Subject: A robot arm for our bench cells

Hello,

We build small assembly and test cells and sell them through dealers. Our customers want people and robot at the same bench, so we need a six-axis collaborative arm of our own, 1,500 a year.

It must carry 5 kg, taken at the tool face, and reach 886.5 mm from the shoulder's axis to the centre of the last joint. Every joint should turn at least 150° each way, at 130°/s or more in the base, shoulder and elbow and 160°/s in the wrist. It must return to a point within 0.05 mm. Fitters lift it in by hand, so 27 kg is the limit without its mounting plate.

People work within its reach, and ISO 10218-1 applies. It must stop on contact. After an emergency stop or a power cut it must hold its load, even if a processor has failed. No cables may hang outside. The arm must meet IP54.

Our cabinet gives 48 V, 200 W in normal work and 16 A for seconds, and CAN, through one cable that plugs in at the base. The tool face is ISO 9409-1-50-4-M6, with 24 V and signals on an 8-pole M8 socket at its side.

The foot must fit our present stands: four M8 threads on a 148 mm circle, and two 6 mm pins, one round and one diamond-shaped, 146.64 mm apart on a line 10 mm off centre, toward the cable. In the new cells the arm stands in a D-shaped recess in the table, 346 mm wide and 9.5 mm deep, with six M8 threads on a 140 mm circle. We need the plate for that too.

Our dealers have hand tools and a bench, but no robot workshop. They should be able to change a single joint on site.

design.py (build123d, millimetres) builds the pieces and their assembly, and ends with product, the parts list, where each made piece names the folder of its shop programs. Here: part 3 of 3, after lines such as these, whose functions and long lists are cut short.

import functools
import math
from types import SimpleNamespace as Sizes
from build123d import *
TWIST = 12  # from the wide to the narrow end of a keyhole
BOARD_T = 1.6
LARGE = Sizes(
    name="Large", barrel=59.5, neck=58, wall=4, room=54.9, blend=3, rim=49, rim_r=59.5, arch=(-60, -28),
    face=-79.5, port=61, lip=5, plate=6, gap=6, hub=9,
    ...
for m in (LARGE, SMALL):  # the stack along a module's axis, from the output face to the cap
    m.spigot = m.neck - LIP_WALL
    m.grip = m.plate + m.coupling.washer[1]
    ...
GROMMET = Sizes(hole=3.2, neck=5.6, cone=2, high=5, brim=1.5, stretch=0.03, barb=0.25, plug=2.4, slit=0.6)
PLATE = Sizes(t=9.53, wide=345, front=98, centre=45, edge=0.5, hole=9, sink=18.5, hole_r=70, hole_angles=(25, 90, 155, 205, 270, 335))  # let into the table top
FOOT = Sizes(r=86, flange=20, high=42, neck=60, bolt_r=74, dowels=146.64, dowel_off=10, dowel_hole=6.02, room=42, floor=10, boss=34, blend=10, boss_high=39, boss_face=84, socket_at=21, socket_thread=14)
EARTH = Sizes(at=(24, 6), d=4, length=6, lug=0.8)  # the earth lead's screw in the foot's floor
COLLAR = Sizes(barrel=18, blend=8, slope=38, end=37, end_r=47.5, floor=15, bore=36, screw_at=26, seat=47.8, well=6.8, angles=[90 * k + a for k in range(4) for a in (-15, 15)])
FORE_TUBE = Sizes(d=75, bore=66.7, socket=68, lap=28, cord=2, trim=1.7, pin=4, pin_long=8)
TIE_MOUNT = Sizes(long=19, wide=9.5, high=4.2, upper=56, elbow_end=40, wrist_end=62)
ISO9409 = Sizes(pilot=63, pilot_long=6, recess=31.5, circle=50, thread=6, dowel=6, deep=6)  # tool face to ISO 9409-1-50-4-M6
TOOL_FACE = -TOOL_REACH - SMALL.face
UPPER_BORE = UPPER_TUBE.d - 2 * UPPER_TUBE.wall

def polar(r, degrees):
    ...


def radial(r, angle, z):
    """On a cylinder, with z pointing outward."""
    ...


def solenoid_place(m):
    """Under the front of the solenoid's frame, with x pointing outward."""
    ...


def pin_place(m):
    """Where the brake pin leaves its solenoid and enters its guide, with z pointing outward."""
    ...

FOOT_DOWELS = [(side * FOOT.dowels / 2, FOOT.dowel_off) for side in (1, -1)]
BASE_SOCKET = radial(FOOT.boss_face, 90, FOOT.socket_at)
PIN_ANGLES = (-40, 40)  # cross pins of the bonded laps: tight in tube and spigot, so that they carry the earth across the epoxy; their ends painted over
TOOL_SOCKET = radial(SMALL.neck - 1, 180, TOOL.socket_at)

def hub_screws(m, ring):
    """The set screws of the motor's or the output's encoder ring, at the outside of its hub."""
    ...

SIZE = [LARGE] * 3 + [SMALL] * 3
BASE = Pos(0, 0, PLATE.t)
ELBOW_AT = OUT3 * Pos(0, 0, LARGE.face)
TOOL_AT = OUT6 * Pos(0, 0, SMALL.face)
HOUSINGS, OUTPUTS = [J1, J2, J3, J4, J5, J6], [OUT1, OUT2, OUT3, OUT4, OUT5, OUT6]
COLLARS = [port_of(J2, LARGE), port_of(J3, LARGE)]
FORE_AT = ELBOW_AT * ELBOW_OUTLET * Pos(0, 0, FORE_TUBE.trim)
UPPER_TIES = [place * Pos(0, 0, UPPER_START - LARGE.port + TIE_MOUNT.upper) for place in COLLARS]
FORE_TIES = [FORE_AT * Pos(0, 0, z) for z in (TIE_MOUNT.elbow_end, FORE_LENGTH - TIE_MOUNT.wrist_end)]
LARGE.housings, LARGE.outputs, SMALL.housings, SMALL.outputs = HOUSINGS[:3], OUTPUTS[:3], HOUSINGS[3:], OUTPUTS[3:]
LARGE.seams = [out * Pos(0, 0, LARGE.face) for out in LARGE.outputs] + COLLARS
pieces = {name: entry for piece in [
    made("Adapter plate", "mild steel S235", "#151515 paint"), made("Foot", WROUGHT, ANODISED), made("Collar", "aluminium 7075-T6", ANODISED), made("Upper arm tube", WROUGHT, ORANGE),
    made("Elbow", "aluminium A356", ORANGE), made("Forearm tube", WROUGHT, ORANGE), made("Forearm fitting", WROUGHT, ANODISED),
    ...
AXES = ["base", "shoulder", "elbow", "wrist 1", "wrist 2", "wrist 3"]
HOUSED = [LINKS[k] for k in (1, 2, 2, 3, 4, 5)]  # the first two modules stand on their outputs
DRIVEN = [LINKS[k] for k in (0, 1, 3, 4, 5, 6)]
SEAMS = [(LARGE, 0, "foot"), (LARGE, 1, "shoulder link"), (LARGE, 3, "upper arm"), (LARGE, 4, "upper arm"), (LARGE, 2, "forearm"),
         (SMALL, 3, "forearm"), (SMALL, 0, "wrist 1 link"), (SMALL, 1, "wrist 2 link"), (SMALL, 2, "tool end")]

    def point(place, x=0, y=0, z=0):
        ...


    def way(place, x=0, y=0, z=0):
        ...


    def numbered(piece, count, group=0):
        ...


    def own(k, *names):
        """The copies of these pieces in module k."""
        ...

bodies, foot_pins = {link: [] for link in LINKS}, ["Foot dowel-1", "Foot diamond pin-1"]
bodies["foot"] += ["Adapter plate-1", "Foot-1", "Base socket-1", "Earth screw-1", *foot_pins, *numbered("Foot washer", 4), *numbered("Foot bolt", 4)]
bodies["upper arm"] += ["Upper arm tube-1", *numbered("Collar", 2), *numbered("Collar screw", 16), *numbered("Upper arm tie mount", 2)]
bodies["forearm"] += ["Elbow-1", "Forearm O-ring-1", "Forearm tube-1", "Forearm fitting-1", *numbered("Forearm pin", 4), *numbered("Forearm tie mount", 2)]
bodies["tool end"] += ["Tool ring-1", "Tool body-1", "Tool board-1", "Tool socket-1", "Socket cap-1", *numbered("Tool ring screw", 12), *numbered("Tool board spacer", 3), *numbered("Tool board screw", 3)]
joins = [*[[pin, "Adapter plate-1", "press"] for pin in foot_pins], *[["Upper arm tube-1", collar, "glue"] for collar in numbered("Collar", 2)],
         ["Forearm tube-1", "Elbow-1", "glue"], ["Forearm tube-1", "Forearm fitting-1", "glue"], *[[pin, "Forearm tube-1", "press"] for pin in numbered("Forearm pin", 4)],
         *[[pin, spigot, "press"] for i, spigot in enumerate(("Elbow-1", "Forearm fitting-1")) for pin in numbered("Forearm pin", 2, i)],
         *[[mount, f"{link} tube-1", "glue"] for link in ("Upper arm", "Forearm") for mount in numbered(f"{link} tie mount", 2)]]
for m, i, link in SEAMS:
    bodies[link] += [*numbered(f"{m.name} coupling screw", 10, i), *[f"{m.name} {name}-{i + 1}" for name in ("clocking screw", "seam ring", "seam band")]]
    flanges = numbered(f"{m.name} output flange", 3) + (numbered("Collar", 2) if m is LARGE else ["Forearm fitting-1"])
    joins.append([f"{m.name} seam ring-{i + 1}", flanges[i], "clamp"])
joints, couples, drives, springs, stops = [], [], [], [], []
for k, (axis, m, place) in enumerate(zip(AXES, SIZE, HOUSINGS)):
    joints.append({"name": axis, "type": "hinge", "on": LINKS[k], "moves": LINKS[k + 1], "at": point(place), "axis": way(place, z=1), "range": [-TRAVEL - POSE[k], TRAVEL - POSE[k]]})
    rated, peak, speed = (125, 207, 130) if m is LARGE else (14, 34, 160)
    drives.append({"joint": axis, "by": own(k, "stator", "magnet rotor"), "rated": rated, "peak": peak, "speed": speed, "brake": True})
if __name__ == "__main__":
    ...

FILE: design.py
    for k, (axis, m, place) in enumerate(zip(AXES, SIZE, HOUSINGS)):
        rotor, wheel, brake, pin = f"{axis} rotor", f"{axis} slip wheel", f"{axis} brake", place * pin_place(m)
        grommets, grommet_ties, set_screws = own(k, "wire grommet"), numbered("Grommet tie", 2, k), numbered("Encoder set screw", 4, k)
        bodies[HOUSED[k]] += own(k, "housing", "cap", "cap gasket", "cap screw", "stator", "windings", "Hall board", "shaft bearing outer", "preload washer", "front carrier", "motor seal", "rear carrier",
                                 "carrier screw", "flexspline", "output bearing outer", "front ring", "output seal", "reducer screw", "board spacer", "board dowel", "drive board", "cap post",
                                 "brake solenoid", "brake spring", "pin guide", "bearing cover", "cover screw")
        bodies[HOUSED[k]] += [f"Stator pin-{k + 1}", *numbered("Solenoid screw", 2, k), grommets[1], grommet_ties[1]]
        bodies[DRIVEN[k]] += own(k, "output flange", "circular spline", "output bearing inner", "nose seal", "flange screw", "wire tube", "tube flange", "tube screw", "tube bearing inner", "output encoder ring")
        bodies[DRIVEN[k]] += [grommets[0], grommet_ties[0], *set_screws[2:]]
        bodies[rotor] = own(k, "rotor shaft", "magnet rotor", "shaft bearing inner", "cam key", "wave generator", "shaft circlip", "clutch spring", "clutch plate", "friction washer",
                            "snap ring", "tube bearing outer", "motor encoder ring") + set_screws[:2]
        bodies[wheel], bodies[brake] = own(k, "brake wheel"), own(k, "brake pin")
        joints.append({"name": rotor, "type": "hinge", "on": HOUSED[k], "moves": rotor, "at": point(place), "axis": way(place, z=1)})
        joints.append({"name": wheel, "type": "hinge", "on": rotor, "moves": wheel, "at": point(place, z=m.wheel), "axis": way(place, z=1), "holds_by": own(k, "friction washer", "brake wheel")[::2]})
        joints.append({"name": brake, "type": "slide", "on": HOUSED[k], "moves": brake, "at": point(pin), "axis": way(pin, z=-1), "range": [0, m.solenoid.stroke]})
        couples.append({"follows": rotor, "drive": axis, "ratio": m.gear.ratio * (-1 if k < 2 else 1), "between": own(k, "wave generator", "flexspline" if k < 2 else "circular spline"), "unit": True})
        springs.append({"copy": own(k, "brake spring")[0], "from": [HOUSED[k], point(pin, z=m.solenoid.core + m.solenoid.spring[2])], "to": [brake, point(pin, z=m.solenoid.core)]})
        stops += [{"joint": brake, "at": end, "between": own(k, "brake pin", "brake solenoid")} for end in (0, m.solenoid.stroke)]
        for how, seat, names in (("glue", "housing", ["stator"]), ("glue", "windings", ["stator", "Hall board"]), ("glue", "rotor shaft", ["magnet rotor", "tube bearing outer"]),
                                 ("glue", "wire tube", ["tube flange"]), ("press", "rotor shaft", ["shaft bearing inner"]), ("press", "front carrier", ["motor seal"]),
                                 ("press", "front ring", ["output seal"]), ("press", "output flange", ["nose seal"]), ("press", "rear carrier", ["pin guide", "board dowel"])):
            joins += [[copy, *own(k, seat), how] for copy in own(k, *names)]
        joins += [[f"Stator pin-{k + 1}", *own(k, "housing"), "press"], [grommets[0], *own(k, "wire tube"), "press"], [grommets[1], *own(k, "drive board"), "press"],
                  *[[tie, grommet, "clamp"] for tie, grommet in zip(grommet_ties, grommets)]]

    # ------------------------------------------------------------ order of assembly
    # Every screw and standoff is set with medium thread locker. The fixed faces round the reducer's grease, the front ring's pilot, the tool ring, and each port's face and clocking notch get flange sealant.
    # The front bearing takes the cam's thrust both ways: its inner ring between shoulder and snap ring, its outer ring clamped between carrier and cover. The rear bearing floats.
    # The reducer goes on once the rotor runs in both bearings. With the rotor turned at 100 rpm the cam draws it onto its axis, and its screws are tightened crosswise in three steps;
    # a dial on the shaft's nose then checks that the spline's pilot runs within 0.02.
    # Elbow, forearm tube and fitting are set dry in a fixture that gives length and twist, drilled and reamed through both walls, and coated as a marked set with the pin holes plugged.
    # They are bonded in the same fixture, and their pins are pressed in while the epoxy is wet.
    # A seam band is parked on its neighbour before the coupling closes, and rolled over its ring at the end, with grease on its lip; only that last move is listed
    # After the twist an open torque spanner tightens the coupling screws through the gap, to 5.5 N m (wrist: 1.2).
    # Each encoder ring is set to its chip's air gap with a gauge that stands on the board spacers, and is locked by its set screws; with these slack, the whole module comes apart again.
    # A bus harness is threaded complete with its ferrules and plugs, and the slit grommets then go round it; its far end is fed into the next port while that coupling closes.
    # Foot and elbow have no second opening, so the base and elbow modules get a short bus of their own that ends in plugs. The base leads and the forearm bus, which is tied in the bare tube,
    # reach out of these two mouths; the plugs are joined there with 100 mm between the faces, and pushed in as the coupling closes.
    def put(copies, place, travel, x=0, y=0, z=0):
        return {"put": copies, "from": way(place, x, y, z), "travel": travel}

    def group(name, *steps):
        return {"group": name, "steps": list(steps)}

    def started(seam):
        """A port's screws are started first; the keyhole flange is hung on their heads."""
        m, i, _ = SEAMS[seam]
        return put(numbered(f"{m.name} coupling screw", 10, i), m.seams[i], 20, z=1)

    def coupled(name, seam, side):
        m, i, _ = SEAMS[seam]
        place = m.seams[i]
        return [{**put([f"@{name}"], place, 40, z=side), "turn": {"at": point(place), "axis": way(place, z=1), "angle": -side * TWIST}},
                put([f"{m.name} clocking screw-{i + 1}"], place, 10, x=1)]

    def module(k, *last):
        m, place, axis = SIZE[k], HOUSINGS[k], AXES[k]
        front = lambda *copies: put(list(copies), place, 170, z=-1)
        rear = lambda *copies: put(list(copies), place, 100, z=1)
        bearings = list(zip(own(k, "shaft bearing inner"), own(k, "shaft bearing outer")))
        clips, plates, linings, set_screws = own(k, "shaft circlip"), own(k, "clutch plate"), own(k, "friction washer"), numbered("Encoder set screw", 4, k)
        pin = place * pin_place(m)

        def encoder(ring, screws):
            started = [put([screw], place * spot, 5, z=1) for screw, spot in zip(screws, hub_screws(m, ring))]
            return group(f"{axis} {ring} encoder", {"put": own(k, f"{ring} encoder ring")}, *started), rear(f"@{axis} {ring} encoder")

        return group(
            f"{axis} module", {"put": own(k, "housing")}, put([f"Stator pin-{k + 1}"], place, 40, x=1), front(*own(k, "stator", "windings", "Hall board")),
            group(f"{axis} shaft", {"put": own(k, "rotor shaft")}, rear(*own(k, "magnet rotor")), front(*own(k, "bearing cover")), front(*bearings[0]), front(*own(k, "snap ring")), rear(*bearings[1]),
                  group(f"{axis} front carrier", {"put": own(k, "front carrier")}, rear(*own(k, "motor seal"))), front(f"@{axis} front carrier"), rear(*own(k, "cover screw")),
                  put(own(k, "cam key"), place, 10, x=1)),
            front(f"@{axis} shaft"), rear(*own(k, "preload washer")),
            group(f"{axis} rear carrier", {"put": own(k, "rear carrier")}, put(own(k, "pin guide"), pin, 35, z=1), rear(*own(k, "board dowel")),
                  put(own(k, "brake solenoid", "brake pin", "brake spring"), pin, 35, z=1), front(*numbered("Solenoid screw", 2, k))),
            rear(f"@{axis} rear carrier"), rear(*own(k, "carrier screw")),
            front(*own(k, "flexspline", "wave generator", "circular spline", "output bearing outer", "output bearing inner")), front(clips[0]),
            group(f"{axis} front ring", {"put": own(k, "front ring")}, rear(*own(k, "output seal"))), front(f"@{axis} front ring"), front(*own(k, "reducer screw")),
            *[rear(copy) for copy in (*own(k, "clutch spring"), plates[0], linings[0], *own(k, "brake wheel"), linings[1], plates[1], clips[1])],
            group(f"{axis} flange", {"put": own(k, "output flange")}, rear(*own(k, "nose seal"))), front(f"@{axis} flange"), front(*own(k, "flange screw")),
            group(f"{axis} wire tube", {"put": own(k, "wire tube")}, front(*own(k, "tube flange"))), front(f"@{axis} wire tube"), front(*own(k, "tube screw")),
            rear(*own(k, "tube bearing inner", "tube bearing outer")), rear(*own(k, "board spacer")), *encoder("motor", set_screws[:2]), *encoder("output", set_screws[2:]),
            rear(*own(k, "drive board")), rear(*own(k, "cap post")), *[{"put": [copy], "in_place": "opened"} for copy in own(k, "wire grommet")],
            *[{"put": [copy], "in_place": "tied"} for copy in numbered("Grommet tie", 2, k)], *last)

    collar_screws = [put([f"Collar screw-{8 * i + j + 1}"], place * radial(0, a, 0), 20, z=1) for i, place in enumerate(COLLARS) for j, a in enumerate(COLLAR.angles)]
    forearm_pins = [put([f"Forearm pin-{j + 1}", f"Forearm pin-{j + 3}"], FORE_AT * radial(0, a, 0), 12, z=1) for j, a in enumerate(PIN_ANGLES)]
    order = [
        {"put": ["Adapter plate-1"]}, put(foot_pins, BASE, 20, z=1), put(["Foot-1"], BASE, 30, z=1),
        put(numbered("Foot washer", 4), BASE, 40, z=1), put(numbered("Foot bolt", 4), BASE, 40, z=1),
        put(["Base socket-1"], BASE, 20, y=1), put(["Earth screw-1"], BASE, 45, z=1), started(0),
        module(0, started(1)), *coupled("base module", 0, 1),
        module(1, started(2)), *coupled("shoulder module", 1, 1),
        group("upper arm tube", {"put": ["Upper arm tube-1"]},
              *[put([f"{name}-{i + 1}"], place, 60, z=-1) for name in ("Upper arm tie mount", "Collar") for i, place in enumerate(COLLARS)], *collar_screws), *coupled("upper arm tube", 2, 1),
        module(2, started(3)), *coupled("elbow module", 3, -1),
        group("forearm tube", {"put": ["Forearm tube-1"]}, put(["Forearm tie mount-1"], FORE_AT, 60, z=-1), put(["Forearm tie mount-2"], FORE_AT, 60, z=1),
              group("elbow piece", {"put": ["Elbow-1"]}, put(["Forearm O-ring-1"], FORE_AT, 40, z=1)), put(["@elbow piece"], FORE_AT, 40, z=-1),
              put(["Forearm fitting-1"], FORE_AT, 40, z=1), *forearm_pins, started(4)),
        *coupled("forearm tube", 4, -1),
        *[step for k in (3, 4, 5) for step in (module(k, started(k + 2)), *coupled(f"{AXES[k]} module", k + 2, -1))],
        group("tool end", {"put": ["Tool body-1"]}, put(numbered("Tool board spacer", 3), TOOL_AT, 30, z=1), put(["Tool board-1"], TOOL_AT, 30, z=1), put(numbered("Tool board screw", 3), TOOL_AT, 30, z=1),
              put(["Tool socket-1"], TOOL_AT, 15, x=-1), put(["Socket cap-1"], TOOL_AT, 15, x=-1), put(["Tool ring-1"], TOOL_AT, 20, z=1), put(numbered("Tool ring screw", 12), TOOL_AT, 20, z=1), started(8)),
        *coupled("tool end", 8, -1),
        *[{"put": [f"{m.name} seam {name}-{i + 1}"], "in_place": "opened"} for m, i, _ in SEAMS for name in ("ring", "band")],
        *[put(own(k, name), HOUSINGS[k], 60, z=1) for k in range(6) for name in ("cap gasket", "cap", "cap screw")],
    ]

    # ------------------------------------------------------------ wiring
    # 48 V, 4 A in normal work, 8 A without end and 16 A for seconds: from the cabinet through the base socket, red and black, from board to board (J1, J2) and on to the tool board.
    # The cabinet's slow 8 A fuse guards these wires, which are AWG18 all the way; the tool board has its own fuse, F1. The cabinet's resistor takes the braking energy.
    # 12 V, 1 A (gates and brake), 5 V, 0.3 A (encoders) and 3.3 V (logic, Hall sensors): made on each drive board. 12 or 24 V, 0.8 A for the tool: made on the tool board.
    # The bus parts at inline plugs in the foot (XT60, 30 A) and in the elbow (XT30, 15 A), each with a JST SM pair for CAN beside it.
    # CAN: a twisted white and blue pair along the same way (J3, J4), ended by 120 ohms on the tool board.
    # Earth: from the base socket to its screw in the foot; the couplings' bare faces and threads, the preloaded output bearings and the forearm's cross pins pass it on to the tool flange.
    # Each motor: its board's bridge Q1 to Q6, by the motor leads (J5); Hall leads at J6. Each brake: Q7, by the brake leads (J7). These three are plugged from the side, with the board in place.
    # At peak torque a motor takes 16.3 A, 23 at the crest, through a 30 A MR60 (wrist: 3.2 and 4.5 A through a 6 A Nano-Fit). A brake takes 0.83 A to pull in, and 0.26 A to hold.
    # Encoders, under the board: U8 reads the output's two tracks to 19 bits, absolute, and U9 the motor's ring to 7200 counts. Contact is sensed from the currents in R1 to R3, each read across its own two pads.
    # J8 and the green lamp on each drive board are for service, with the cap off.
    # Stop: the buttons on cabinet and pendant have the drives brake, then open two contactors in the 48 V line and lay the cabinet's resistor across the arm's side of it.
    # Under 40 V each board's 12 V converter turns itself off, whatever its processor does: the gates go dead and the springs throw the pins in. No motor makes more than 35 V at full speed.
    # As a second channel each processor watches the bus, and switches off its bridge and Q7.
    def through(place, *spots):
        return [point(place, *spot) for spot in spots]

    def socket_of(k, ref, **more):
        return {"board": own(k, "drive board")[0], "ref": ref, **more}

    def pair(*via):
        return {"via": list(via), "cover": "twisted"}

    def tube_side(k, tag):
        """From a board's inner sockets to the grommet in its middle, and down the wire tube, where the wires twist, to the grommet in the output flange."""
        m, place = SIZE[k], HOUSINGS[k]
        power, bus, top, neck = m.sockets.tube_power, m.sockets.tube_bus, m.board_at + BOARD_T, (GROMMET.cone + GROMMET.high) / 2
        share = lambda socket, part, z: (socket[0] * part, socket[1] * part, z)
        grip = lambda grommet, z: {"by": grommet, "after": grommet, "at": point(place, z=z), "along": way(place, z=1)}
        return Sizes(
            ends={f"{tag} power": socket_of(k, "J2", out=way(place, *polar(1, power[2]))), f"{tag} bus": socket_of(k, "J4", keyed="by length")}, pins=(1, 2, 1, 2),
            holds=dict(zip((tag, f"{tag} board"), map(grip, own(k, "wire grommet"), (m.face - neck, top + neck)))),
            runs=[[f"{tag} power", m.leads.tube_power, *through(place, share(power, 0.2, top + 10.5)), f"{tag} board"],
                  pair(f"{tag} bus", m.leads.tube_bus, *through(place, share(bus, 0.75, top + 12.5), share(bus, 0.25, top + 12)), f"{tag} board"),
                  [f"{tag} board", m.leads.tube, tag]])

    def port_side(k, tag):
        """From a board's outer sockets over its edge, to the flat of the rear carrier."""
        m, place = SIZE[k], HOUSINGS[k]
        edge, bus, top = m.rear.flat + (4 if m is LARGE else 3), m.sockets.port_bus, m.board_at + BOARD_T
        return Sizes(
            ends={f"{tag} power": socket_of(k, "J1", out=way(place, *polar(1, m.sockets.port_power[2]))), f"{tag} bus": socket_of(k, "J3", keyed="by length")}, pins=(1, 2, 1, 2),
            holds={tag: {"at": point(place, edge, 0, m.top - 2), "along": way(place, z=1)}},
            runs=[[f"{tag} power", m.leads.port_power, *through(place, (edge + 1, 0, top - 3)), tag],
                  pair(f"{tag} bus", m.leads.port_bus, *through(place, ((bus[0] + edge) / 2, bus[1] - 1, top + 12), (edge + 1, 0.6 * bus[1], top)), tag)])

    def into_port(k):
        """Through the wire opening and the channel to the middle of the port."""
        return through(HOUSINGS[k], *(((47, 0, 22), (46, 0, 10), (52, 0, 1.5)) if SIZE[k] is LARGE else ((30.5, 0, 12), (31, 0, 5), (36, 0, 0.5))))

    def out_of_port(k):
        return through(HOUSINGS[k], (SIZE[k].rear.flat + 8, 0, SIZE[k].deck - 5))

    def plug_side(tag, plugs, mate, to_power, to_bus):
        """One half of two inline pairs that lie side by side, for power and for CAN, and the runs to them."""
        place, (side, other) = plugs.place, (1, "b") if tag == "a" else (-1, "a")
        ends = {f"{tag} {kind}": {"by": plug, "on": plugs.on, "mates": f"{mate}.{other} {kind}", "after": plugs.plugged, "at": point(place, y=y), "out": way(place, x=side), "row": way(place, y=1)}
                for kind, plug, y in (("power", plugs.power, 0), ("bus", "JST SM 2", plugs.apart))}
        return Sizes(ends=ends, pins=(1, 2, 1, 2), holds={}, runs=[[*to_power, f"{tag} power"], pair(*to_bus, f"{tag} bus")])

    def bus_harness(name, laid, plugged, a, way_between, b, amps, tied=None):
        """laid, plugged: the steps after which it is threaded and connected. tied: the ties of a sleeved harness in an arm tube."""
        end = lambda side, tag, kind: f"{tag} {kind}" if f"{tag} {kind}" in side.ends else tag
        wires = [(getattr(b, "live", "+48V"), "power", "AWG18 flex PTFE red", amps), ("GND", "power", "AWG18 flex PTFE black", amps),
                 ("CANH", "bus", "AWG26 flex PTFE twisted pair white", 0.05), ("CANL", "bus", "AWG26 flex PTFE twisted pair blue", 0.05)]
        trunk = [{"via": way_between, **({"cover": "braid"} if tied else {})}] if way_between else []
        return {"name": name, "after": laid, "ends": {tag: {"after": plugged, **entry} for tag, entry in (a.ends | b.ends).items()}, "holds": a.holds | b.holds | (tied or {}), "runs": a.runs + trunk + b.runs,
                "wires": [[net, f"{end(a, 'a', kind)}.{i}", f"{end(b, 'b', kind)}.{j}", *wire] for (net, kind, *wire), i, j in zip(wires, a.pins, b.pins)]}

    def ties(link, places, bore):
        return {f"tie {i}": {"tie": f"{link} tie mount-{i}", "after": f"{link} tie mount-2", "at": point(place, bore / 2 - TIE_MOUNT.high - 2.7), "along": way(place, z=1)} for i, place in enumerate(places, 1)}

    def leads(name, after, unit, board, length, spots, size, amps, colours):
        return {"name": name, "after": after, "ends": {"unit": {"by": "lead", **unit}, "board": board}, "runs": [["unit", length, *spots, "board"]],
                "wires": [[net, f"unit.{i}", f"board.{i}", f"{size} {colour}", amps] for i, (net, colour) in enumerate(colours.items(), 1)]}

    inlet = BASE * BASE_SOCKET
    base_side = Sizes(holds={}, runs=[], pins=(1, 2, 3, 4), ends={"a": {
        "on": "Base socket-1", "by": "lead", "at": point(inlet, -1.25, z=-10), "out": way(inlet, z=-1), "pins": {str(i): point(inlet, *polar(5, 72 * i), -10) for i in (1, 2, 3, 4)}}})
    tool_side = Sizes(  # both leads lie in a loop, so that they can be plugged before the tool end is hung on
        holds={}, pins=(1, 2, 1, 2), live="+48V>FEED", ends={"b power": {"board": "Tool board-1", "ref": "J1"}, "b bus": {"board": "Tool board-1", "ref": "J3"}},  # FEED: the inlet, before its fuse
        runs=[["a", 55, *through(TOOL_AT, (-4, -1, -11), (-15, 1, -8), (-17, 10, -8), (-10, 15, -11)), "b power"],
              pair("a", 65, *through(TOOL_AT, (4, -2, -10), (15, -6, -5), (20, 0, -5), (12, 3, -8), (5, -2, -14)), "b bus")])
    threaded = lambda k: own(k, "cap post")[-1]
    in_foot = Sizes(on="Foot-1", power="XT60", place=BASE * Pos(-25, 0, FOOT.floor + 4.5) * Rot(0, 0, -90), apart=14, plugged="@base module")
    in_elbow = Sizes(on="Elbow-1", power="XT30", place=ELBOW_AT * Pos(8, -5, -66.5) * Rot(0, 13, 0), apart=10, plugged="@forearm tube")
    harnesses = [
        {"name": "Earth lead", "after": "Earth screw-1", "runs": [["socket", 65, *through(BASE, (0, 42, FOOT.socket_at - 5)), "screw"]], "wires": [["PE", "socket.1", "screw.1", "AWG18 green-yellow"]],
         "ends": {"socket": {"on": "Base socket-1", "by": "lead", "at": point(inlet, 5, z=-10), "out": way(inlet, z=-1)},
                  "screw": {"on": "Earth screw-1", "by": f"ring M{EARTH.d}", "at": point(BASE, *EARTH.at, FOOT.floor), "out": way(BASE, -1, 1), "row": way(BASE, z=1)}}},
        bus_harness("Base leads", "Base socket-1", "Base socket-1", base_side, [], plug_side(
            "b", in_foot, "Base bus", ["a", 80, *through(BASE, (-1, 44, 22), (-12, 33, 18), (-24, 24, 15))], ["a", 75, *through(BASE, (-1, 44, 25), (-3, 30, 26), (-10, 22, 17))]), 8),
        bus_harness("Base bus", threaded(0), threaded(0), plug_side(
            "a", in_foot, "Base leads", ["b", 125, *through(BASE, (8, -1, 25), (28, -12, 20), (15, -32, 16), (-14, -32, 15))],
            ["b", 110, *through(BASE, (8, 2, 28), (28, -4, 30), (22, -24, 26), (0, -27, 20))]), [], tube_side(0, "b"), 8),
        bus_harness("Shoulder bus", threaded(1), "Large clocking screw-2", port_side(0, "a"), ["a", 45, *into_port(0), "b"], tube_side(1, "b"), 8),

        bus_harness("Upper arm bus", "Upper arm tie mount-2", "Large clocking screw-5", port_side(1, "a"), ["a", 94, *out_of_port(1), "tie 1", 145, "tie 2", 94, *out_of_port(2), "b"], port_side(2, "b"), 6,
                    ties("Upper arm", UPPER_TIES, UPPER_BORE)),
        bus_harness("Elbow bus", threaded(2), threaded(2), tube_side(2, "a"), [], plug_side(
            "b", in_elbow, "Forearm bus", ["a", 95, *through(ELBOW_AT, (-8, -4, -18), (-28, -8, -32), (-24, -5, -52))], ["a", 95, *through(ELBOW_AT, (-8, 4, -18), (-28, 8, -32), (-24, 5, -52))]), 4),
        bus_harness("Forearm bus", "Forearm tie mount-2", "Small clocking screw-4", plug_side(
            "a", in_elbow, "Elbow bus", ["tie 1", 140, *through(ELBOW_AT, (90, -6, -55), (68, -10, -28), (46, -8, -56), (30, -5, -68))],
            ["tie 1", 140, *through(ELBOW_AT, (90, 6, -55), (68, 10, -28), (46, 8, -56), (30, 5, -68))]),
                    ["tie 1", 146, "tie 2", 99, *out_of_port(3), "b"], port_side(3, "b"), 4, ties("Forearm", FORE_TIES, FORE_TUBE.bore)),
        *[bus_harness(f"Wrist {k - 2} bus", threaded(k), f"Small clocking screw-{k - 2}", tube_side(k, "a"), ["a", 30, *into_port(k + 1)[::-1], "b"], port_side(k + 1, "b"), 3) for k in (3, 4)],
        bus_harness("Wrist 3 bus", threaded(5), "Tool ring-1", tube_side(5, "a"), [], tool_side, 0.5),
        leads("Tool leads", "Tool socket-1", {"on": "Tool socket-1", "at": point(TOOL_AT * TOOL_SOCKET, z=-8), "out": way(TOOL_AT, x=1),
                                              "pins": {str(i + 1): point(TOOL_AT * TOOL_SOCKET, *polar(1.9 * (i < 7), i * 360 / 7), -8) for i in range(8)}},
              {"board": "Tool board-1", "ref": "J2", "fitted_in_place": True}, 35, through(TOOL_AT, (-20, -2, -11), (-12, -10, -4.5)), "AWG28", 0.8,
              {"GND": "white", "VTOOL": "brown", "IO1": "green", "IO2": "yellow", "IO3": "grey", "IO4": "pink", "AI1": "blue", "AI2": "red"}),
    ]
    for k, (axis, m, place) in enumerate(zip(AXES, SIZE, HOUSINGS)):
        fitted, low, r = own(k, "drive board")[0], m.stator_top + m.motor.turns + 1.2, m.leads.r
        outlet = lambda angle, pitch: {"on": own(k, "Hall board")[0], "at": point(place, *polar(r, angle), low), "out": way(place, z=1), "row": way(place, *polar(1, angle - 90)), "pitch": pitch}
        frame = place * solenoid_place(m)
        coil = {"on": own(k, "brake solenoid")[0], "at": point(frame, m.solenoid.long / 2, m.solenoid.coil / 2 + 0.6, m.solenoid.high / 2), "out": way(frame, y=1), "row": way(frame, x=1), "pitch": 1.25}
        motor_way, hall_way, brake_way = (
            ([(-34, -3, 39), (-43, 4, 44), (-43, 14, 47)], [(-30, 13, 41), (-38, 24, 44), (-48, 23, 49)], [(-14, 42, 44), (-14, 52, 50)]) if m is LARGE else
            ([(-20, -7, 26), (-25, -7.5, 30), (-31, -7.5, 34)], [(-20, 7, 26), (-26, 13, 31), (-30.5, 13, 35)], [(-16, 24, 30), (-12, 31, 35)]))
        harnesses += [
            leads(f"{axis} motor leads".capitalize(), own(k, "stator")[0], outlet(m.leads.motor_at, m.leads.pitch), socket_of(k, "J5", after=fitted), m.leads.motor, through(place, *motor_way),
                  *(("AWG14 flex PTFE", 14) if m is LARGE else ("AWG24 silicone", 1.5)), dict.fromkeys("WVU", "black")),
            leads(f"{axis.capitalize()} Hall leads", own(k, "stator")[0], outlet(m.leads.hall_at, 1), socket_of(k, "J6", after=fitted), m.leads.hall, through(place, *hall_way),
                  "AWG28 PTFE", 0.02, {"+3V3": "red", "GND": "black", "HALL1": "yellow", "HALL2": "green", "HALL3": "blue"}),
            leads(f"{axis} brake leads".capitalize(), fitted, coil, socket_of(k, "J7"), m.leads.brake, through(place, *brake_way), "AWG28 PTFE", 0.35, {"+12V": "red", "BRAKE": "black"}),
        ]

    # ------------------------------------------------------------ the product
    def pose(seconds, *angles):
        return {"move": dict(zip(AXES, angles)), "seconds": seconds}

    def pin_holes(seat, z, position):
        """The foot's two pin holes, from the face on which foot and plate meet."""
        holes = [[*spot, z] for spot in FOOT_DOWELS]
        return {"general": "ISO 2768-mK", "datums": [[0, 0, seat], *holes], "features": [{"at": hole, "size": "H7", "position": position} for hole in holes]}

    def tool_fits(z):
        """Recess, pilot and dowel hole of the tool face, in the bands of ISO 9409-1 after anodising."""
        fits = [(0, ISO9409.recess, "H7"), (0, ISO9409.pilot, "h8"), (-ISO9409.circle / 2, ISO9409.dowel, "H7")]
        return {"general": "ISO 2768-mK", "features": [{"at": [x, 0, z], "d": d, "size": band} for x, d, band in fits]}

    product = {
        "name": "Six-axis collaborative robot arm, 5 kg",
        "yearly": 1500,
        "pieces": pieces, "bodies": bodies, "joins": joins, "joints": joints, "couples": couples, "drives": drives, "springs": springs, "stops": stops,
        "tools": [{"on": "Tool body-1", "at": point(TOOL_AT, z=TOOL_FACE), "payload_kg": 5}],
        "order": order, "harnesses": harnesses,
        "tolerances": {"Foot": pin_holes(0, FOOT.flange / 2, 0.03), "Adapter plate": pin_holes(PLATE.t, PLATE.t / 2, 0.05), "Tool body": tool_fits(TOOL_FACE + ISO9409.deep / 2),
                       "together": [["Forearm tube", "Elbow"], ["Forearm tube", "Forearm fitting"]]},
        "show": [
            pose(1.3, 0, -50, 24, 48.5, -8.5, 0), pose(0.6, 0, -62, 19, 31.5, -8.5, 0), pose(0.6, 0, -45, 25, 54.5, -8.5, 0), pose(2.2, -180, -60, 52, 66.5, -8.5, 175),
            pose(0.6, -180, -73, 48, 49.5, -8.5, 175), pose(1.2, -120, -15, 60, 10, -90, 90), pose(1.5, 0, 0, 0, 0, 0, 0),
        ],
        "stands": False, "mounted": ["Adapter plate-1"],
        "spec": {"grams": 24000 + 7100, "volts": 48, "watts": 200, "ip": 54,  # the arm and its adapter plate
                 "mates": [["Tool body-1", "PCD 50"], ["Foot-1", "PCD 148"]]},
    }
